Laboratories that purify DNA spin small columns standing in 2.0 mL tubes with the caps left open. They need an interchangeable fixed-angle rotor with a lid for their benchtop centrifuge. The lid must keep torn caps in and cut noise; it need not seal. Users swap the rotor by hand and sterilise it often. It should last three years.

It must fit:
- **Tubes:** round-bottomed, body Ø10.8 mm, rim Ø13 x 1.2 mm, 39 to 40.6 mm long. The hinged cap is 13 mm across; its tab reaches 10.5 mm from the cap's centre.
- **Drive shaft:** cone of 36° included angle, Ø22 mm at its large end; 4 mm cross pin centred 4.5 mm above that end; M8 stud ending 38.3 mm above it. It turns anticlockwise from above.
- **Key:** 6 mm hexagon, 5 N·m.
- **Reader:** below the rotor, for a Ø4 x 12 mm plug tag at 45 mm radius.

| Subject | Target or limit |
|---|---|
| Places | 24, at 45° to the shaft, up to 3.5 g each |
| Force at tube bottom | at least 12,000 x g at 12,000 rpm |
| Run-up, full | 25 s at most, with a 170 W drive that gives 135 W at the shaft |
| Stress at top speed | a third of yield at most |
| Mass, empty, with lid | 1.3 kg at most |
| Chamber | Ø195 mm; from 5 mm below to 85 mm above the cone's large end |
| Lid | closed by bare hand, 5 turns and 2 N·m at most; 1 mm or more above open caps |
| Balance, empty | G2.5, ISO 21940-11 |
| Cleaning | detergent pH 6 to 8, 70% ethanol, autoclave at 121 °C for 20 min |
| Volume | 400 a year |
| Cost | 350 euros each at the works; 10,000 euros of tooling at most |

## Design

## What the speed asks for

At 12,000 rpm, ω is 1,257 rad/s. A force of 12,000 x g needs a radius of 12,000 x 9.81 / 1,257² = 74.5 mm. At 85 mm each gram pulls 134 N, so a 3.5 g tube pulls 470 N. I design each bore for 500 N, with all 24 loaded at once.

The run-up sets an inertia budget: 135 W x 25 s = 3.4 kJ, which is 0.0043 kg·m² at top speed. The lid, tubes and metal centre take about 0.0011, which leaves 0.0032 for the body.

## One ring of 24

Two rings would put half the columns on a smaller radius. With 13 mm between parallel bores, the inner ring loses 13 x sin 45° = 9 mm, or 11% of its force. One ring treats all columns alike, and it fits. The tube rims would touch at a mouth radius of 49.8 mm; at 57 mm the mouths stand 14.9 mm apart, and the rims of the longest tubes still clear by 1.4 mm.

The bores are Ø11.1 and end in ball seats 38 mm deep. The shortest tube reaches the seat just as its rim lands on the spot face; longer ones stand proud. The sample's largest radius is 84.7 mm. The skirt is Ø176, which leaves 2.5 mm of wall outside each seat.

## A body the drive can spin up

A free ring at the skirt's radius runs at 111 m/s and carries a hoop stress of density x speed².

| Body | Result |
|---|---|
| Aluminium, same outline | about 39 s to top speed and 1.9 kg: fails both limits |
| Aluminium, pocketed | must lose some 40% of its inertia between the bores: much milling |
| Plain polypropylene | 11 MPa from its own spin, above a third of its yield of about 30 |
| Polypropylene with 30% glass | 14 MPa from its own spin, against a third of about 45 across the fibres of a rod (moulded bars reach 90 along theirs); about 20 s |

I take the glass-filled polypropylene. A mould would need 24 slanted cores, which the tooling limit won't carry, and the 19 mm web would sink and void. The body is therefore machined from rod.

## A metal centre for the shaft

The nut at 5 N·m pulls about 5 / (0.2 x 0.008) = 3.1 kN. On a cone cut in the polymer that is some 10 MPa, held for days, and the seat would creep. A stainless hub takes the cone instead. Its Ø30.07 spigot is pressed into a Ø30 bore, and three M2.5 screws and two 3 mm dowels hold its flange.

A loose nut gets lost. A captive nut at a fixed height would hold the rotor up on the stud. So the nut is captive but floats 6.75 mm, against 6.25 mm of thread: the stud lifts it, and the rotor sits on its cone at once. A conical spring washer keeps the preload. The nut lags the shaft during run-up, which tightens it.

## A lid centred without play

G2.5 at this speed allows the centre of mass to be 2.5 / 1,257 = 0.002 mm off, or about 2 g·mm for 1.06 kg. The lid weighs about 150 g, so a plain spigot that lets it sit 0.05 mm off centre costs 7.5 g·mm. A bayonet needs such play, and its hooks would pull on the polymer rim at a few points.

I use a 20° cone on the rim and a central knob with an M26 x 1.5 thread in the hub. The cone releases by itself, since tan 20° = 0.36 exceeds a friction of about 0.2. It bites 0.1 mm before a shoulder lands and keeps the lid level.

The aluminium lid is its own spring. At 1.2 N·m the knob pulls about 1.2 / 0.00328 = 370 N; the 3.28 mm is the thread's lead plus friction at thread and bush. The crown should give about 0.15 mm, to be tested. The knob's spigot screws down inside the hub's collar, around the nut, which keeps the height down. A Ø17 hole through the knob lets the key reach the nut with the lid on.

Open caps stand up to 3.5 mm above the rim, so the lid's outer ring is raised over them.

## Pieces and processes

| Piece | Material | Process | What it asks of the shape |
|---|---|---|---|
| Rotor body | PP-GF30 | turned from rod, annealed; bores drilled, finished on five axes | rounded corners, tool room in the bowl |
| Hub | stainless steel 303 | turned, drilled, slotted, blackened | cone and spigot in one chucking; thread relief |
| Shaft nut | stainless steel 303 | turned, tapped, broached | drill room past thread and socket |
| Lid | aluminium 6061-T6 | disc from plate, milled, turned, anodised | open radii; cone and hole in the last chucking |
| Knob | aluminium 6061-T6 | turned, flutes milled, hard anodised | flutes wider than the cutter |
| Knob bush | PTFE | turned from tube | play for its growth when hot |

A drawn lid would need a die, which 400 a year doesn't repay. Screws, brass inserts, dowels, circlips, shim ring, spring washer and tag are bought to standard sizes.

## Order of assembly

1. Press in the tag, read it back, and set the inserts hot.
2. Drop the spring washer and nut into the hub; fit the circlip.
3. Press the hub into the body, fit the screws with thread lock, drive the dowels.
4. Balance the rotor on an arbor in its own cone.
5. Put the bush, lid and shim ring on the knob; fit its retaining ring.

## Check against the brief

The model that follows still lacks the changes asked for below, to the body's stock, the knob's ring, the lid's centring and the hub's fit; none may wait until after release.

| Target | Verdict |
|---|---|
| 24 places at 45°, 3.5 g | number and angle met; strength under 470 N in each bore to be tested, with the stress below |
| 12,000 x g | met: 13,600 x g at 84.7 mm |
| Run-up in 25 s | to be tested: ½ x 0.0034 x 1,257² = 2.7 kJ, or 20 s, to which air drag adds; it must be worked out too, and may take 0.7 kJ at most |
| A third of yield | missed by estimate: 18 MPa at the lower end of the hub's seat, against 15. The body needs rod that yields at 3 x 18 = 54 MPa or more across its fibres, to be tested on bars cut from it; failing that, pocketed aluminium, with mass, run-up and milling cost to be worked out |
| 1.3 kg | met: 1.06 kg |
| Chamber | met: Ø176; 2 mm below to 76.4 mm above the cone's large end |
| Lid closing | 4 turns, met; about 1.2 N·m, to be tested |
| Lid over caps | met: 2.3 mm with a 40 mm tube, about 1.9 mm with the longest |
| Torn caps, noise | caps kept in, as the lid seats all round the rim; noise to be measured |
| Shaft, key, tag | met by the 36° cone, Ø22 at its foot, 4.2 mm slot, M8 thread, 6.08 mm socket and Ø4 tag hole at 45 mm; reading to be tested |
| G2.5 | missed by the knob's circlip alone: 1.9 g x 2.2 mm off centre = 4 g·mm, against 2. A spiral retaining ring without lugs must replace it, its groove and its hold at 12,000 rpm to be worked out. The rim cone's position tolerance of 0.03 mm also lets the lid sit 0.015 mm off, over 2 g·mm more, and the knob has play in its thread. Both need closer centring; then to be tested with the lid on, since the lid joins after balancing |
| Cleaning | materials suit it; the hub's press is lost at 121 °C, as told below, and its fit after many cycles is to be tested |
| Three years | to be tested, for creep and fatigue; the buyer must say how many runs and autoclavings |
| Cost | not costed: quotes for 400 a year are needed before release; machined stock, bought standard parts and no moulds serve it |

Weak spots:
- **Hub fit when hot:** at 121 °C the body's bore outgrows the hub by about 0.1 mm, more than the 0.07 mm of press. Screws and dowels must then keep the hub in place, which isn't shown. Their hold must be worked out, and the press at its tolerance limits and top speed; failing that, the boss needs a steel ring round it.
- **Columns:** they lean towards each other above the bowl. Ten millimetres above the mouths the pitch is down to 13 mm, so the buyer must name the columns, and wide ones must be tried.
- **Bore finishing:** 24 ball seats take long to mill. A ball-ended form reamer is the first saving to make.
- **Bleach:** it attacks the lid, knob and hub, and must not be used.

design.py (build123d, millimetres) builds the pieces and their assembly, and ends with product, the parts list, where each made piece names the folder of its shop programs. Its other words: bodies: what moves as one, the first standing still; joins: how the copies of a body hold; joints: a tree, each at 0 in the pose drawn; after: joints that move first; holds_by: the pair that keeps a setting, or hand, or load; loose: taken away before the rest moves; flexible: thin and springy; stops: copies that meet at the end of a range; order: each copy with the way it comes from, and how far; show: about six seconds of the product at work; spins: how it spins; tube: a soft hose that may be pinched shut; prop: only held or worked on; hosted: borne by the machine named in part_of; part_of: the larger machine; yearly: how many are made in a year; spec: the ratings, loads, sizes and flows of such a product; turn: leaves its place by turning; tolerances: datums, sizes and fits that matter, by piece.

FILE: design.py
from math import cos, radians, sin, tan

from build123d import *


# Bores: "tube 2 hole" of a rotor, never under 11.0, with a flat seat for the tube's rim
PLACES, FIRST_PLACE, BORE_ANGLE, MOUTH_R, MOUTH_Z = 24, 88, 45, 57, 32
BORE_D, BORE_LEAD_IN, SPOT_D, SPOT_DEPTH = 11.1, 0.5, 13.6, 0.2
BORE_DEPTH = 38  # to a ball seat that the shortest tube, 39 long, reaches as its rim lands; longer ones stand proud

HEIGHT, RIM_R, SHOULDER_Z, SKIRT_R = 58, 70, 33, 88
LIP_R, LEDGE_Z, OPENING_R = 68, 56.5, 62.5
RIM_CONE_H, RIM_CONE_ANGLE = 2, 20  # the cone that carries and centres the lid
CAP_ROOM_R, CAP_ROOM_FOOT, CAP_ROOM_TOP = 65.5, 39.5, 54.5
FLOOR_Z, BOSS_R, BOSS_Z, BOSS_FILLET = 27, 22.5, 47, 5
FOOT_CHAMFER, HOLLOW_R, WEB_Z = 5, 72, 8  # hollow underside
SEAT_R, SEAT_CHAMFER = 15, 1  # seat of the hub
TAG_D, TAG_L, TAG_R, TAG_HOLE_DEPTH = 4, 12, 45, 13  # transponder, where the web is least stressed; it weighs what its hole takes away
RIM_TOP_R = RIM_R - RIM_CONE_H * tan(radians(RIM_CONE_ANGLE))

# Hub
FLANGE_T, COLLAR_R, COLLAR_Z, GUIDE_R, GUIDE_Z = 4, 15.5, 61, 14, 58
LID_THREAD, LID_PITCH, THREAD_END_Z, RELIEF_W, KNOB_TURNS = 26, 1.5, 50.5, 3, 4  # M26 x 1.5, greased
POCKET_R, POCKET_MOUTH_R, SPRING_SEAT_R, SPRING_Z = 11, 12, 9.2, 31.5  # room of the nut: its mouth leads the circlip in, its floor centres the spring
HUB_FOOT_Z, SPIGOT_GRIP = 2, 0.07  # the spigot is pressed into the body, and still grips its boss at top speed
CONE_R, CONE_ANGLE, STUD_HOLE_R = 11, 18, 5
SLOT_W, SLOT_DEPTH, SLOT_LEAD_IN = 4.2, 7, 1  # for the shaft's 4 mm cross pin; until that is in the slot, the nut can't reach its thread
BOLT_R, SCREW_ANGLES, PIN_ANGLES = 19, (90, 210, 330), (0, 180)
SCREW_D, SCREW_HEAD_D, SCREW_CLEAR_D, PIN_D = 2.5, 5.6, 2.9, 3  # ISO 10642 and ISO 2338
SCREW_L, INSERT_D, INSERT_L, PIN_L, BOSS_HOLE_DEPTH = 10, 3.5, 6, 10, 7.5
FLANGE_Z = BOSS_Z + FLANGE_T

# Shaft nut, for a 6 mm hexagon key: socket 6.02 to 6.14 as in ISO 4762
NUT_R, NUT_TOP_Z, SOCKET_AF, SOCKET_PILOT_D, SOCKET_MOUTH_R = 6, 58, 6.08, 6.1, 4.3
SOCKET_DEPTH, NUT_FLANGE_R, NUT_FLANGE_T = 5.5, 10.8, 2.5
SHAFT_THREAD, SHAFT_PITCH, SHAFT_CORE_D, NUT_TURNS = 8, 1.25, 6.8, 5  # for the M8 end of the drive shaft
SHAFT_THREAD_L, NUT_DRILL_DEPTH = 12, 14.5  # the thread's length includes the tap's lead
SPRING_OD, SPRING_ID, SPRING_T, SPRING_H = 18, 8.4, 2, 2.6  # DIN 6796 for M8, free while the rotor is off its shaft; 5 N m presses it 0.1
NUT_GROOVE_R, NUT_CLIP_T, NUT_CLIP_W, CLIP_PLAY = 11.5, 1, 2.5, 0.1  # circlip DIN 472 22 x 1
NUT_PLAY = NUT_TURNS * SHAFT_PITCH + 0.5  # the shaft's end lifts the nut, so that the rotor comes down on its cone at once
NUT_Z = SPRING_Z + SPRING_H
NUT_L = NUT_TOP_Z - NUT_Z
NUT_CLIP_Z = NUT_Z + NUT_FLANGE_T + NUT_PLAY

# Lid, from the edge of its skirt
LID_R, LID_H, LID_EDGE, BEAD_R = 73.5, 12, 0.8, 67.5
RING_Z, DISH_R, DISH_FLOOR_R, DISH_Z = 10.5, 49, 40, 6
CROWN_FOOT_R, CROWN_R, CROWN_Z = 29, 22, 11
LID_WALL, LID_SEAT_Z, LID_HOLE_R = 2, 3, 14.5  # underside; the skirt's cone seats on the rim's
LID_GAP = 0.1  # the knob draws the skirt's cone so far onto the rim's, until a shoulder lands and keeps the lid level
LID_FLEX = 0.15  # the lid is the spring that holds the knob's thread: its crown gives so much

# Knob, from its bearing face
KNOB_R, KNOB_H, KNOB_CHAMFER, GRIP_Z, KNOB_NECK_R, KEY_HOLE_R = 26, 11, 0.5, 1, 20, 8.5
RECESS_R, RECESS_STEP_Z, RECESS_FLOOR_R, RECESS_Z = 21.5, 6, 20, 3.5
FLUTES, FLUTE_R, FLUTE_DEPTH, LOBE_FILLET = 8, 20, 3, 3
BUSH_FLANGE_R, BUSH_FLANGE_T, BUSH_PLAY, LID_END_PLAY = 19, 1.5, 0.2, 0.4  # PTFE bush
WASHER_ID, WASHER_OD, WASHER_T = 26.2, 37, 0.5  # shim ring DIN 988 26 x 37 x 0.5
KNOB_GROOVE_R, KNOB_CLIP_T, KNOB_CLIP_W = 12.45, 1.2, 3.1  # circlip DIN 471 26 x 1.2
KNOB_LAND, KNOB_RELIEF_R, SPIGOT_L = 1.7, 11.9, 19
NOSE_R, NOSE_L = 12, 2.5  # a plain nose leads the thread in square, and keeps it off the bench
THREAD_PLAY = 0.15  # the flanks of the knob's thread are cut so much under size, for its coat
KNOB_CLIP_Z = -(BUSH_FLANGE_T + LID_WALL + LID_END_PLAY + WASHER_T + KNOB_CLIP_T)

# Tube: "tube 2", from the underside of its rim, with its cap open
TUBE_D, TUBE_WALL, TUBE_L, TUBE_RIM_D, TUBE_RIM_T = 10.8, 0.75, 40, 13, 1.2
CAP_R, CAP_Z, CAP_LEAN, CAP_TAB, TAB_W, PLUG_L, STRAP_W, STRAP_T = 60, 50.5, 10, 10.5, 8, 4.5, 4.5, 0.5

LEAN, LEAN_TOWARD, LEAN_OUT = 24, 201, 131.4


def outline(corners):
    """Adds a closed outline to the open sketch; a corner is (r, z), or (r, z, fillet radius)."""
    face = Polygon(*[c[:2] for c in corners], align=None, mode=Mode.PRIVATE).face()
    for r, z, *radius in corners:
        if radius:
            face = face.fillet_2d(radius[0], [face.vertices().sort_by_distance((r, z, 0))[0]])
    add(face)


def polar(r, angle, z=0):
    return (r * cos(radians(angle)), r * sin(radians(angle)), z)


def xyz(vector):
    return [round(c, 4) for c in vector]


# Each bore: origin on the bowl's cone, z out of its mouth
BORES = [Rot(Z=FIRST_PLACE - i * 360 / PLACES) * Pos(MOUTH_R, 0, MOUTH_Z) * Rot(Y=-BORE_ANGLE) for i in range(PLACES)]

BALL_Z = BORE_D / 2 - BORE_DEPTH
CAP_ROOM_DEPTH = CAP_ROOM_R - OPENING_R
BODY_FOOT = [(SKIRT_R - FOOT_CHAMFER, 0, 3), (SKIRT_R, FOOT_CHAMFER, 3)]
BODY_OUTSIDE = [(SKIRT_R, SHOULDER_Z - SKIRT_R + RIM_R, 5), (RIM_R, SHOULDER_Z, 3), (RIM_R, HEIGHT - RIM_CONE_H, 1), (RIM_TOP_R, HEIGHT, 0.5)]
BODY_LEDGE = [(LIP_R, HEIGHT, 0.4), (LIP_R, LEDGE_Z, 0.5), (OPENING_R, LEDGE_Z, 0.5)]
BODY_CAP_ROOM = [(OPENING_R, CAP_ROOM_TOP), (CAP_ROOM_R, CAP_ROOM_TOP - CAP_ROOM_DEPTH, 2),
                 (CAP_ROOM_R, CAP_ROOM_FOOT + CAP_ROOM_DEPTH, 2), (OPENING_R, CAP_ROOM_FOOT)]
BODY_CONE = [(OPENING_R, MOUTH_Z + OPENING_R - MOUTH_R, 1), (MOUTH_R - MOUTH_Z + FLOOR_Z, FLOOR_Z, 3)]
BODY_BOSS = [(BOSS_R, FLOOR_Z, BOSS_FILLET), (BOSS_R, BOSS_Z, 0.4)]
BODY_SEAT = [(SEAT_R + SEAT_CHAMFER, BOSS_Z), (SEAT_R, BOSS_Z - SEAT_CHAMFER), (SEAT_R, WEB_Z + SEAT_CHAMFER), (SEAT_R + SEAT_CHAMFER, WEB_Z)]
BODY_HOLLOW = [(HOLLOW_R - WEB_Z, WEB_Z, 10), (HOLLOW_R, 0, 3)]


def make_body():
    r = BORE_D / 2
    with BuildPart() as bore:
        with BuildSketch(Plane.XZ):
            outline([(0, 2), (SPOT_D / 2, 2), (SPOT_D / 2, -SPOT_DEPTH), (r + BORE_LEAD_IN, -SPOT_DEPTH), (r, -SPOT_DEPTH - BORE_LEAD_IN), (r, BALL_Z), (0, BALL_Z)])
        revolve()
        with Locations((0, 0, BALL_Z)):
            Sphere(r)
    with BuildPart() as body:
        with BuildSketch(Plane.XZ):
            outline(BODY_FOOT + BODY_OUTSIDE + BODY_LEDGE + BODY_CAP_ROOM + BODY_CONE + BODY_BOSS + BODY_SEAT + BODY_HOLLOW)
        revolve()
        with Locations(*BORES):
            add(bore.part, mode=Mode.SUBTRACT)
        with Locations(*[polar(BOLT_R, a, BOSS_Z) for a in SCREW_ANGLES]):
            Hole(INSERT_D / 2, BOSS_HOLE_DEPTH)
        with Locations(*[polar(BOLT_R, a, BOSS_Z) for a in PIN_ANGLES]):
            Hole(PIN_D / 2, BOSS_HOLE_DEPTH)
        with Locations(-Plane((0, -TAG_R, WEB_Z))):
            Hole(TAG_D / 2, TAG_HOLE_DEPTH)
    return body.part


SPIGOT_R = SEAT_R + SPIGOT_GRIP / 2
HUB_RELIEF_R, HUB_RELIEF_Z = LID_THREAD / 2 + 0.2, THREAD_END_Z - RELIEF_W
NUT_GROOVE_TOP = NUT_CLIP_Z + NUT_CLIP_T + CLIP_PLAY
CONE_TOP_Z = HUB_FOOT_Z + (CONE_R - STUD_HOLE_R) / tan(radians(CONE_ANGLE))
HUB_SPIGOT = [(SPIGOT_R - 0.5, HUB_FOOT_Z), (SPIGOT_R, HUB_FOOT_Z + 1.5), (SPIGOT_R, BOSS_Z, 0.5), (BOSS_R, BOSS_Z, 0.4)]
HUB_COLLAR = [(BOSS_R, FLANGE_Z, 0.5), (COLLAR_R, FLANGE_Z, 0.5), (COLLAR_R, COLLAR_Z, 0.4)]
HUB_GUIDE = [(GUIDE_R, COLLAR_Z, 0.4), (GUIDE_R, GUIDE_Z, 0.4), (LID_THREAD / 2, GUIDE_Z)]
HUB_RELIEF = [(LID_THREAD / 2, THREAD_END_Z), (HUB_RELIEF_R, THREAD_END_Z), (HUB_RELIEF_R, HUB_RELIEF_Z)]
HUB_POCKET_MOUTH = [(POCKET_MOUTH_R, HUB_RELIEF_Z), (POCKET_R, HUB_RELIEF_Z - 2)]
HUB_GROOVE = [(POCKET_R, NUT_GROOVE_TOP), (NUT_GROOVE_R, NUT_GROOVE_TOP), (NUT_GROOVE_R, NUT_CLIP_Z), (POCKET_R, NUT_CLIP_Z)]
HUB_FLOOR = [(POCKET_R, SPRING_Z + POCKET_R - SPRING_SEAT_R), (SPRING_SEAT_R, SPRING_Z), (STUD_HOLE_R, SPRING_Z)]
HUB_CONE = [(STUD_HOLE_R, CONE_TOP_Z), (CONE_R, HUB_FOOT_Z, 1)]


def make_hub():
    with BuildPart() as hub:
        with BuildSketch(Plane.XZ):
            outline(HUB_SPIGOT + HUB_COLLAR + HUB_GUIDE + HUB_RELIEF + HUB_POCKET_MOUTH + HUB_GROOVE + HUB_FLOOR + HUB_CONE)
        revolve()
        with BuildSketch(Plane.YZ):
            with Locations((0, HUB_FOOT_Z)):
                Rectangle(SLOT_W, SLOT_DEPTH, align=(Align.CENTER, Align.MIN))
                Trapezoid(SLOT_W + 2 * SLOT_LEAD_IN, SLOT_LEAD_IN, 45, align=(Align.CENTER, Align.MIN))
        extrude(amount=BOSS_R, both=True, mode=Mode.SUBTRACT)
        with Locations(*[polar(BOLT_R, a, FLANGE_Z) for a in SCREW_ANGLES]):
            CounterSinkHole(SCREW_CLEAR_D / 2, SCREW_HEAD_D / 2, FLANGE_T, 90)
        with Locations(*[polar(BOLT_R, a, FLANGE_Z) for a in PIN_ANGLES]):
            Hole(PIN_D / 2, FLANGE_T)
    return hub.part


NUT_OUTSIDE = [(NUT_FLANGE_R, 0, 0.4), (NUT_FLANGE_R, NUT_FLANGE_T, 0.4), (NUT_R, NUT_FLANGE_T, 0.8), (NUT_R, NUT_L, 0.8)]


def make_shaft_nut():
    with BuildPart() as nut:
        with BuildSketch(Plane.XZ):
            outline(NUT_OUTSIDE + [(0, NUT_L), (0, 0)])
        revolve()
        with Locations((0, 0, NUT_L)):
            CounterSinkHole(SOCKET_PILOT_D / 2, SOCKET_MOUTH_R, NUT_L, 90)
        with BuildSketch(Plane.XY.offset(NUT_L)):
            RegularPolygon(SOCKET_AF / 2, 6, major_radius=False)
        extrude(amount=-SOCKET_DEPTH, mode=Mode.SUBTRACT)
        with Locations(-Plane.XY):
            Hole(SHAFT_CORE_D / 2, NUT_DRILL_DEPTH)
            Hole(SHAFT_THREAD / 2, SHAFT_THREAD_L)
    return nut.part


LID_SHOULDER_Z = LID_SEAT_Z + LID_GAP
LID_SKIRT_R = RIM_TOP_R + LID_SEAT_Z * tan(radians(RIM_CONE_ANGLE))
LID_OUTSIDE = [(LID_R, 0, LID_EDGE), (LID_R, LID_H, 3)]
LID_DISH = [(BEAD_R + 1.5, LID_H, 2), (BEAD_R, RING_Z, 1), (DISH_R, RING_Z, 2), (DISH_FLOOR_R, DISH_Z, 5)]
LID_CROWN = [(CROWN_FOOT_R, DISH_Z, 6), (CROWN_R, CROWN_Z, 3)]
LID_HOLE = [(LID_HOLE_R, CROWN_Z), (LID_HOLE_R, CROWN_Z - LID_WALL, 0.4)]
LID_UNDER_CROWN = [(CROWN_R - 0.6, CROWN_Z - LID_WALL, 1), (CROWN_FOOT_R - 0.6, DISH_Z - LID_WALL, 8)]
LID_UNDER_DISH = [(DISH_FLOOR_R + 0.5, DISH_Z - LID_WALL, 7), (DISH_R + 0.5, RING_Z - LID_WALL, 1)]
LID_SEAT = [(LIP_R, RING_Z - LID_WALL, 2), (LIP_R, LID_SHOULDER_Z, 0.4),
            (RIM_TOP_R - LID_GAP * tan(radians(RIM_CONE_ANGLE)), LID_SHOULDER_Z, 0.5), (LID_SKIRT_R, 0, 1)]


def make_lid():
    with BuildPart() as lid:
        with BuildSketch(Plane.XZ):
            outline(LID_OUTSIDE + LID_DISH + LID_CROWN + LID_HOLE + LID_UNDER_CROWN + LID_UNDER_DISH + LID_SEAT)
        revolve()
    return lid.part


KNOB_LAND_Z, KNOB_GROOVE_TOP = KNOB_CLIP_Z - KNOB_LAND, KNOB_CLIP_Z + KNOB_CLIP_T + CLIP_PLAY
KNOB_THREAD_Z = NOSE_L - SPIGOT_L + LID_THREAD / 2 - NOSE_R
KNOB_TIP = [(NOSE_R - 0.5, -SPIGOT_L), (NOSE_R, 0.5 - SPIGOT_L), (NOSE_R, NOSE_L - SPIGOT_L), (LID_THREAD / 2, KNOB_THREAD_Z)]
KNOB_GROOVES = [(LID_THREAD / 2, KNOB_LAND_Z - RELIEF_W), (KNOB_RELIEF_R, KNOB_LAND_Z - RELIEF_W), (KNOB_RELIEF_R, KNOB_LAND_Z),
                (LID_THREAD / 2, KNOB_LAND_Z), (LID_THREAD / 2, KNOB_CLIP_Z), (KNOB_GROOVE_R, KNOB_CLIP_Z),
                (KNOB_GROOVE_R, KNOB_GROOVE_TOP), (LID_THREAD / 2, KNOB_GROOVE_TOP)]
KNOB_NECK = [(LID_THREAD / 2, 0), (KNOB_NECK_R, 0), (KNOB_NECK_R + GRIP_Z, GRIP_Z)]
KNOB_RECESS = [(RECESS_R + 0.3, KNOB_H), (RECESS_R, KNOB_H - 0.3), (RECESS_R, RECESS_STEP_Z, 0.5), (RECESS_FLOOR_R, RECESS_STEP_Z, 0.4),
               (RECESS_FLOOR_R, RECESS_Z, 0.8), (KEY_HOLE_R, RECESS_Z, 0.5)]


def knob_grip():
    with BuildSketch() as grip:
        Circle(KNOB_R)
        with PolarLocations(KNOB_R - FLUTE_DEPTH + FLUTE_R, FLUTES):
            Circle(FLUTE_R, mode=Mode.SUBTRACT)
        fillet(grip.vertices(), LOBE_FILLET)
    return grip.sketch


def make_knob():
    with BuildPart() as knob:
        with BuildSketch(Plane.XY.offset(GRIP_Z)):
            add(knob_grip())
        extrude(amount=KNOB_H - GRIP_Z)
        chamfer(knob.edges().group_by(Axis.Z)[-1], KNOB_CHAMFER)
        with BuildSketch(Plane.XZ):
            outline(KNOB_TIP + KNOB_GROOVES + KNOB_NECK + [(0, GRIP_Z), (0, -SPIGOT_L)])
        revolve()
        with BuildSketch(Plane.XZ):
            outline(KNOB_RECESS + [(KEY_HOLE_R, -SPIGOT_L), (0, -SPIGOT_L), (0, KNOB_H)])
        revolve(mode=Mode.SUBTRACT)
    return knob.part


BUSH_BORE_R, BUSH_R, BUSH_L = LID_THREAD / 2 + BUSH_PLAY, LID_HOLE_R - BUSH_PLAY, BUSH_FLANGE_T + LID_WALL - BUSH_PLAY
BUSH_BORE = [(BUSH_BORE_R, 0, 0.4), (BUSH_BORE_R, -BUSH_L)]


def make_knob_bush():
    with BuildPart() as bush:
        with BuildSketch(Plane.XZ):
            outline(BUSH_BORE + [(BUSH_R, -BUSH_L), (BUSH_R, -BUSH_FLANGE_T), (BUSH_FLANGE_R, -BUSH_FLANGE_T), (BUSH_FLANGE_R, 0)])
        revolve()
    return bush.part


def make_knob_washer():
    with BuildPart() as washer:
        with BuildSketch():
            Circle(WASHER_OD / 2)
            Circle(WASHER_ID / 2, mode=Mode.SUBTRACT)
        extrude(amount=WASHER_T)
    return washer.part


def make_circlip(groove_r, width, thickness):
    """The width stands out from the groove's floor: positive on a shaft, negative in a bore."""
    gap, lug_r = 4, 1.7  # one shape of lug for both rings
    with BuildPart() as clip:
        with BuildSketch():
            seat = Circle(groove_r, mode=Mode.PRIVATE)
            free_edge = Circle(groove_r + 0.75 * width, mode=Mode.PRIVATE).moved(Pos(width / 4, 0))
            add(free_edge if width > 0 else seat)
            add(seat if width > 0 else free_edge, mode=Mode.SUBTRACT)
            with PolarLocations(groove_r + 0.85 * width, 2, 162, 72):
                Circle(lug_r)
                Circle(lug_r / 2, mode=Mode.SUBTRACT)
            Rectangle(2 * groove_r, gap, align=(Align.MAX, Align.CENTER), mode=Mode.SUBTRACT)
        extrude(amount=thickness)
    return clip.part


def make_disc_spring():
    with BuildPart() as spring:
        with BuildSketch(Plane.XZ):
            outline([(SPRING_OD / 2, 0), (SPRING_OD / 2, SPRING_T), (SPRING_ID / 2, SPRING_H), (SPRING_ID / 2, SPRING_H - SPRING_T)])
        revolve()
    return spring.part


def make_hub_screw():
    with BuildPart() as screw:
        with BuildSketch(Plane.XZ):
            outline([(0, 0), (0, -SCREW_L), (SCREW_D / 2, -SCREW_L), (SCREW_D / 2, (SCREW_D - SCREW_HEAD_D) / 2), (SCREW_HEAD_D / 2, 0)])
        revolve()
        with BuildSketch():
            RegularPolygon(0.75, 6, major_radius=False)
        extrude(amount=-1.1, mode=Mode.SUBTRACT)
    return screw.part


def make_screw_insert():
    with BuildPart() as insert:
        with BuildSketch():
            Circle(INSERT_D / 2)
            Circle(SCREW_D / 2, mode=Mode.SUBTRACT)
        extrude(amount=-INSERT_L)
    return insert.part


def make_dowel_pin():
    with BuildPart() as pin:
        Cylinder(PIN_D / 2, PIN_L, align=(Align.CENTER, Align.CENTER, Align.MIN))
        chamfer(pin.edges().filter_by(GeomType.CIRCLE), 0.3)
    return pin.part


def make_transponder():
    with BuildPart() as tag:
        Cylinder(TAG_D / 2, TAG_L, align=(Align.CENTER, Align.CENTER, Align.MIN))
    return tag.part


CAP_AT = Rot(Y=BORE_ANGLE) * Pos(CAP_R - MOUTH_R, 0, CAP_Z - MOUTH_Z) * Rot(Y=-90 - CAP_LEAN)
TUBE_ROUND_Z = TUBE_RIM_T - TUBE_L + TUBE_D / 2
TUBE_PROUD = TUBE_L - TUBE_RIM_T - BORE_DEPTH


def make_tube():
    r, rim_r, bore_r = TUBE_D / 2, TUBE_RIM_D / 2, TUBE_D / 2 - TUBE_WALL
    cap = Plane(Pos(0, 0, -TUBE_PROUD) * CAP_AT)
    strap_end = cap.from_local_coords((1 - rim_r, 0, -STRAP_T))
    with BuildPart() as tube:
        with Locations((0, 0, TUBE_ROUND_Z)):
            Sphere(r, arc_size2=0, align=None)
            Sphere(bore_r, align=None, mode=Mode.SUBTRACT)
        with BuildSketch(Plane.XZ):
            outline([(bore_r, TUBE_ROUND_Z), (r, TUBE_ROUND_Z), (r, 0), (rim_r, 0), (rim_r, TUBE_RIM_T), (bore_r, TUBE_RIM_T)])
        revolve()
        with BuildSketch(Plane.XZ):
            with BuildLine():
                Line((rim_r - STRAP_T, TUBE_RIM_T - STRAP_T), (strap_end.X, strap_end.Z))
            trace(line_width=STRAP_T)
        extrude(amount=STRAP_W / 2, both=True)
        with BuildSketch(cap):
            Circle(rim_r)
            outline([(1, -rim_r + 0.2), (CAP_TAB, -TAB_W / 2, 3.5), (CAP_TAB, TAB_W / 2, 3.5), (1, rim_r - 0.2)])
        extrude(amount=-TUBE_RIM_T)
        with BuildSketch(cap):
            Circle(bore_r)
            Circle(bore_r - TUBE_WALL, mode=Mode.SUBTRACT)
        extrude(amount=PLUG_L)
    return tube.part


LEAN_Z = (LID_R - LID_EDGE) * sin(radians(LEAN)) + LID_EDGE * (1 - cos(radians(LEAN)))
LID_AT = Rot(Z=LEAN_TOWARD) * Pos(LEAN_OUT, 0, LEAN_Z) * Rot(Y=LEAN)
KNOB_AT = LID_AT * Pos(0, 0, CROWN_Z + BUSH_FLANGE_T)

if __name__ == "__main__":
    screw, insert, pin, tube = make_hub_screw(), make_screw_insert(), make_dowel_pin(), make_tube()
    assembly = Compound(children=[
        Location((0, 0, 0)) * make_body(),  # Rotor body-1
        Location((0, 0, 0)) * make_hub(),  # Hub-1
        *[Location(polar(BOLT_R, a, FLANGE_Z)) * screw for a in SCREW_ANGLES],  # Hub screw, thread lock
        *[Location(polar(BOLT_R, a, BOSS_Z)) * insert for a in SCREW_ANGLES],  # Screw insert
        *[Location(polar(BOLT_R, a, FLANGE_Z - PIN_L)) * pin for a in PIN_ANGLES],  # Dowel pin
        Location((0, -TAG_R, WEB_Z)) * make_transponder(),  # Transponder-1
        Location((0, 0, SPRING_Z)) * make_disc_spring(),  # Disc spring-1
        Location((0, 0, NUT_Z)) * make_shaft_nut(),  # Shaft nut-1
        Location((0, 0, NUT_CLIP_Z)) * make_circlip(NUT_GROOVE_R, -NUT_CLIP_W, NUT_CLIP_T),  # Nut circlip-1
        *[place * Pos(0, 0, TUBE_PROUD) * tube for place in BORES],  # Tube
        LID_AT * make_lid(),  # Lid-1
        KNOB_AT * make_knob(),  # Knob-1
        KNOB_AT * make_knob_bush(),  # Knob bush-1
        KNOB_AT * Pos(0, 0, KNOB_CLIP_Z + KNOB_CLIP_T) * make_knob_washer(),  # Knob washer-1
        KNOB_AT * Pos(0, 0, KNOB_CLIP_Z) * make_circlip(KNOB_GROOVE_R, KNOB_CLIP_W, KNOB_CLIP_T),  # Knob circlip-1
    ])

UP, LID_UP, LID_DOWN = [0, 0, 1], xyz(Plane(LID_AT).z_dir), xyz(-Plane(LID_AT).z_dir)
TUBES, TUBE_WAYS = [f"Tube-{i + 1}" for i in range(PLACES)], [xyz(Plane(b).z_dir) for b in BORES]
SCREWS, INSERTS = ([f"{name}-{i}" for i in (1, 2, 3)] for name in ("Hub screw, thread lock", "Screw insert"))
PINS, LIFT, TUBE_DRAW = ["Dowel pin-1", "Dowel pin-2"], 40, 42
LID_SHUT, SWING = Vector(0, 0, HEIGHT - LID_SHOULDER_Z), Vector(polar(1, LEAN_TOWARD - 90))
PIVOT = (LID_AT.position + LID_SHUT) / 2 + SWING.cross(LID_SHUT - LID_AT.position) / (2 * tan(radians(LEAN / 2)))
KNOB_SHUT, NUT_FREE = -360 * KNOB_TURNS, 360 * NUT_TURNS
KNOB_SNUG = KNOB_SHUT + 360 * (LID_GAP + LID_FLEX) / LID_PITCH
KNOB_GRIP = xyz((KNOB_AT * Pos(KNOB_R - FLUTE_DEPTH, 0, KNOB_H / 2)).position)
TUBE_GRIP = xyz((BORES[0] * CAP_AT * Pos(CAP_TAB - 2, 0, 0)).position)
KNOB_RUBS = [["Knob-1", "Knob bush-1"], ["Knob-1", "Hub-1"], ["Lid-1", "Rotor body-1"]]  # bearing face, thread, and cone on cone
NUT_RUBS = [["Shaft nut-1", "Disc spring-1"], "thread and cone of the drive shaft"]
TUBE_LOAD = 500  # newtons: a full tube with its column at top speed
HAND_SET = "usual peak, set by the hand; its rise is worked"
BLACK = "#141414 anodised aluminium"
IN_SEAT, ON_SPIGOT = ([r, 0, (FLOOR_Z + BOSS_Z) / 2] for r in (SEAT_R, SPIGOT_R))
ON_CONE = [(CONE_R + STUD_HOLE_R) / 2, 0, (HUB_FOOT_Z + CONE_TOP_Z) / 2]
ON_RIM_CONE = [(RIM_R + RIM_TOP_R) / 2, 0, HEIGHT - RIM_CONE_H / 2]
IN_LID_CONE = [ON_RIM_CONE[0], 0, LID_SEAT_Z - RIM_CONE_H / 2]

product = {
    "name": "Fixed-angle centrifuge rotor, 24 x 2.0 mL spin columns",
    "yearly": 400,
    "part_of": "benchtop centrifuge",
    "pieces": {
        "Rotor body": {"folder": "body", "material": "PP-GF30", "finish": "#999b85 plastic"},
        "Hub": {"folder": "hub", "material": "stainless steel 303", "finish": "blackened steel",
                "threads": [{"male": False, "d": LID_THREAD, "pitch": LID_PITCH, "from": [0, 0, GUIDE_Z], "to": [0, 0, THREAD_END_Z]}]},
        "Shaft nut": {"folder": "shaft_nut", "material": "stainless steel 303", "finish": "stainless steel",
                      "threads": [{"male": False, "d": SHAFT_THREAD, "pitch": SHAFT_PITCH, "from": [0, 0, 0], "to": [0, 0, SHAFT_THREAD_L]}]},
        "Lid": {"folder": "lid", "material": "aluminium 6061-T6", "finish": BLACK},
        "Knob": {"folder": "knob", "material": "aluminium 6061-T6", "finish": BLACK,
                 "threads": [{"male": True, "d": LID_THREAD, "pitch": LID_PITCH, "from": [0, 0, KNOB_THREAD_Z], "to": [0, 0, KNOB_LAND_Z - RELIEF_W]}]},
        "Knob bush": {"folder": "knob_bush", "material": "PTFE", "finish": "white plastic"},
        "Knob washer": {"bought": "shim ring DIN 988 26x37x0.5, stainless", "material": "stainless steel 304", "finish": "stainless steel"},
        "Hub screw, thread lock": {"bought": "ISO10642 M2.5x10", "material": "stainless steel 304", "finish": "stainless steel"},
        "Screw insert": {"bought": "INSERT M2.5x6", "material": "brass C360", "finish": "brass"},
        "Dowel pin": {"bought": "ISO2338 3x10", "material": "stainless steel 303", "finish": "#707074 steel"},
        "Disc spring": {"bought": "conical spring washer DIN 6796 M8, 18 x 8.4 x 2, stainless", "material": "stainless spring steel 301", "finish": "stainless steel"},
        "Nut circlip": {"bought": "circlip DIN 472 22x1, stainless, black oxide", "material": "stainless spring steel 301", "finish": "blackened steel", "flexible": True},
        "Knob circlip": {"bought": "circlip DIN 471 26x1.2, stainless, black oxide", "material": "stainless spring steel 301", "finish": "blackened steel", "flexible": True},
        "Transponder": {"bought": "passive RFID plug tag 4 x 12, barbed for pressing in, autoclavable", "material": "PEEK", "finish": "black plastic", "grams": 0.2},
        "Tube": {"bought": "microcentrifuge tube 2.0 mL with snap cap", "material": "PP medical", "finish": "clear", "grams": 1.1, "prop": True},
    },
    "bodies": {"rotor": ["Rotor body-1", "Hub-1", *SCREWS, *INSERTS, *PINS, "Transponder-1", "Disc spring-1", "Nut circlip-1", *TUBES[1:]],
               "nut": ["Shaft nut-1"], "tube": TUBES[:1], "lid": ["Lid-1", "Knob bush-1"], "knob": ["Knob-1", "Knob circlip-1", "Knob washer-1"]},
    "joins": [["Hub-1", "Rotor body-1", "press"], *[[c, "Rotor body-1", "press"] for c in ("Transponder-1", *INSERTS)],
              *[[pin, piece, "press"] for pin in PINS for piece in ("Hub-1", "Rotor body-1")],
              ["Nut circlip-1", "Hub-1", "snap"], ["Knob circlip-1", "Knob-1", "snap"]],
    "spins": {"axis": UP, "at": [0, 0, 0]},
    "joints": [
        {"name": "nut", "type": "screw", "on": "rotor", "moves": "nut", "at": [0, 0, NUT_Z], "axis": UP, "pitch": SHAFT_PITCH, "range": [0, NUT_FREE], "hosted": True},
        {"name": "tube", "type": "slide", "on": "rotor", "moves": "tube", "at": xyz(BORES[0].position), "axis": TUBE_WAYS[0],
         "range": [0, TUBE_DRAW], "loose": True},
        {"name": "lid", "type": "turn-slide", "on": "rotor", "moves": "lid", "at": xyz(PIVOT), "axis": UP, "about": xyz(SWING),
         "range": {"slide": [0, LIFT], "turn": [0, LEAN]}, "after": {"lid.slide": LIFT}, "loose": True},
        {"name": "knob", "type": "hinge", "on": "lid", "moves": "knob", "at": xyz(KNOB_AT.position), "axis": LID_UP, "range": [KNOB_SHUT, 0], "after": {"lid.turn": LEAN},
         "holds_by": ["Lid-1", "Rotor body-1"]},
    ],
    "stops": [{"joint": "nut", "at": 0, "between": ["Shaft nut-1", "Disc spring-1"]}],
    # Sizes before the coat; a cone's size holds at the point named
    "tolerances": {
        "Rotor body": {"general": "ISO 2768-mK", "datums": [[BOLT_R, BOLT_R / 2, BOSS_Z], IN_SEAT],
                       "features": [{"at": IN_SEAT, "size": "H8", "ra": 1.6}, {"at": ON_RIM_CONE, "size": "js7", "position": 0.03},
                                    *[{"at": xyz((b * Pos(0, 0, -BORE_DEPTH / 2)).position), "d": BORE_D, "size": [-0.05, 0.05], "position": 0.05, "ra": 1.6} for b in BORES]]},
        "Hub": {"general": "ISO 2768-fH", "datums": [[BOLT_R, BOLT_R / 2, BOSS_Z], ON_SPIGOT],
                # The shaft cone is held to 2 minutes of angle, and blues on 80% of its gauge
                "features": [{"at": ON_CONE, "size": "JS7", "position": 0.02, "ra": 0.4}, {"at": ON_SPIGOT, "size": "js7", "ra": 0.8},
                             {"at": [0, CONE_R + 2, HUB_FOOT_Z], "place": 0.05}]},
        "Shaft nut": {"general": "ISO 2768-fH", "datums": [[NUT_FLANGE_R - 2, 0, 0], [NUT_R, 0, NUT_L / 2]]},
        "Lid": {"general": "ISO 2768-fH", "datums": [[LIP_R + 0.6, 0, LID_SHOULDER_Z], [LID_R, 0, LID_SEAT_Z]],
                "features": [{"at": IN_LID_CONE, "size": "JS7", "position": 0.02}]},
        "together": [["Hub", "Rotor body"]],
    },
    "order": [
        {"put": ["Rotor body-1"]},
        {"put": ["Transponder-1"], "from": [0, 0, -1], "travel": 30},
        {"put": INSERTS, "from": UP, "travel": 25},  # set hot, flush with the boss, so that the flange bears on them
        {"group": "hub", "steps": [{"put": ["Hub-1"]}, *[{"put": [c], "from": UP, "travel": 35} for c in ("Disc spring-1", "Shaft nut-1", "Nut circlip-1")]]},
        {"put": ["@hub"], "from": UP, "travel": 60},  # two studs in the inserts keep the holes in line
        {"put": SCREWS, "from": UP, "travel": 25},
        {"put": PINS, "from": UP, "travel": 25},
        *[{"put": [c], "from": way, "travel": TUBE_DRAW} for c, way in zip(TUBES, TUBE_WAYS)],
        {"group": "lid", "steps": [{"put": ["Knob-1"]},
                                   *[{"put": [c], "from": LID_DOWN, "travel": 30} for c in ("Knob bush-1", "Lid-1", "Knob washer-1", "Knob circlip-1")]]},
        {"put": ["@lid"], "from": UP, "travel": 80},
    ],
    "show": [{"move": {"tube": TUBE_DRAW}, "seconds": 0.6}, {"move": {"tube": 0}, "seconds": 0.6},
             {"move": {"lid.slide": LIFT}, "seconds": 0.5}, {"move": {"lid.turn": LEAN}, "seconds": 0.8},
             {"move": {"lid.slide": KNOB_TURNS * LID_PITCH}, "seconds": 0.5}, {"move": {"lid.slide": 0, "knob": KNOB_SHUT}, "seconds": 1.4},
             {"move": {"spin": 1440}, "seconds": 2, "steady": True}],
    "spec": {
        "grams": 1060, "rpm": 12000, "rcf": 13683, "range_c": [-20, 121], "celsius": [-20, 121],
        "mates": [["Rotor body-1", "tube 2 hole"], ["Shaft nut-1", "M8"]],
        "loads": [{"on": "Rotor body-1", "newtons": TUBE_LOAD, "way": xyz(polar(1, FIRST_PLACE)), "at": xyz((BORES[0] * Pos(0, 0, -BORE_DEPTH)).position)},
                  {"joint": "nut", "newton_metres": 5}, {"joint": "knob", "newton_metres": 2}],
        "wetted": TUBES, "meets": ["water", "ethanol", "autoclave"],
        "acts": [
            {"act": "rotor fix", "joint": "nut", "from": NUT_FREE, "to": 0, "grip": "Shaft nut-1", "at": [NUT_R, 0, NUT_TOP_Z - 2], "hold": "Rotor body-1",
             "by": NUT_RUBS, "source": HAND_SET, "curve": [[NUT_FREE, 10], [30, 10], [0, 5000]]},
            {"act": "tube into hole", "joint": "tube", "from": TUBE_DRAW, "to": 0, "grip": TUBES[0], "at": TUBE_GRIP, "hold": "Rotor body-1",
             "by": [[TUBES[0], "Rotor body-1"]], "curve": [[TUBE_DRAW, -0.01], [1, -0.01], [0, 0.05]], "source": "worked"},
            {"act": "lift lid", "joint": "lid.slide", "from": 0, "to": LIFT, "grip": "Knob-1", "at": KNOB_GRIP, "hold": "Rotor body-1",
             "by": [], "curve": [[0, 1.9], [LIFT, 1.9]], "source": "worked"},
            {"act": "rotor lid", "joint": "knob", "from": 0, "to": KNOB_SHUT, "grip": "Knob-1", "at": KNOB_GRIP, "hold": "Rotor body-1",
             "by": KNOB_RUBS, "curve": [[0, 15], [KNOB_SNUG, 20], [KNOB_SHUT, 1200]], "source": HAND_SET},
            {"act": "rotor lid open", "joint": "knob", "from": KNOB_SHUT, "to": 0, "grip": "Knob-1", "at": KNOB_GRIP, "hold": "Rotor body-1",
             "by": KNOB_RUBS, "curve": [[KNOB_SHUT, 1000], [KNOB_SNUG, 20], [0, 15]], "source": HAND_SET},
            {"act": "tube from hole", "joint": "tube", "from": 0, "to": TUBE_DRAW, "grip": TUBES[0], "at": TUBE_GRIP, "hold": "Rotor body-1",
             "by": [[TUBES[0], "Rotor body-1"]], "curve": [[0, 0.05], [1, 0.01], [TUBE_DRAW, 0.01]], "source": "worked"},
            {"act": "rotor fix undo", "joint": "nut", "from": 0, "to": NUT_FREE, "grip": "Shaft nut-1", "at": [NUT_R, 0, NUT_TOP_Z - 2], "hold": "Rotor body-1",
             "by": NUT_RUBS, "source": HAND_SET, "curve": [[0, 3700], [30, 10], [NUT_FREE, 10]]},
            {"act": "lift", "mate": "drive shaft", "from": 0, "to": 35, "grip": "Rotor body-1", "at": [RIM_R, 0, HEIGHT - 12],
             "by": ["weight"], "curve": [[0, 10.4], [35, 10.4]], "source": "worked"},
        ],
    },
}
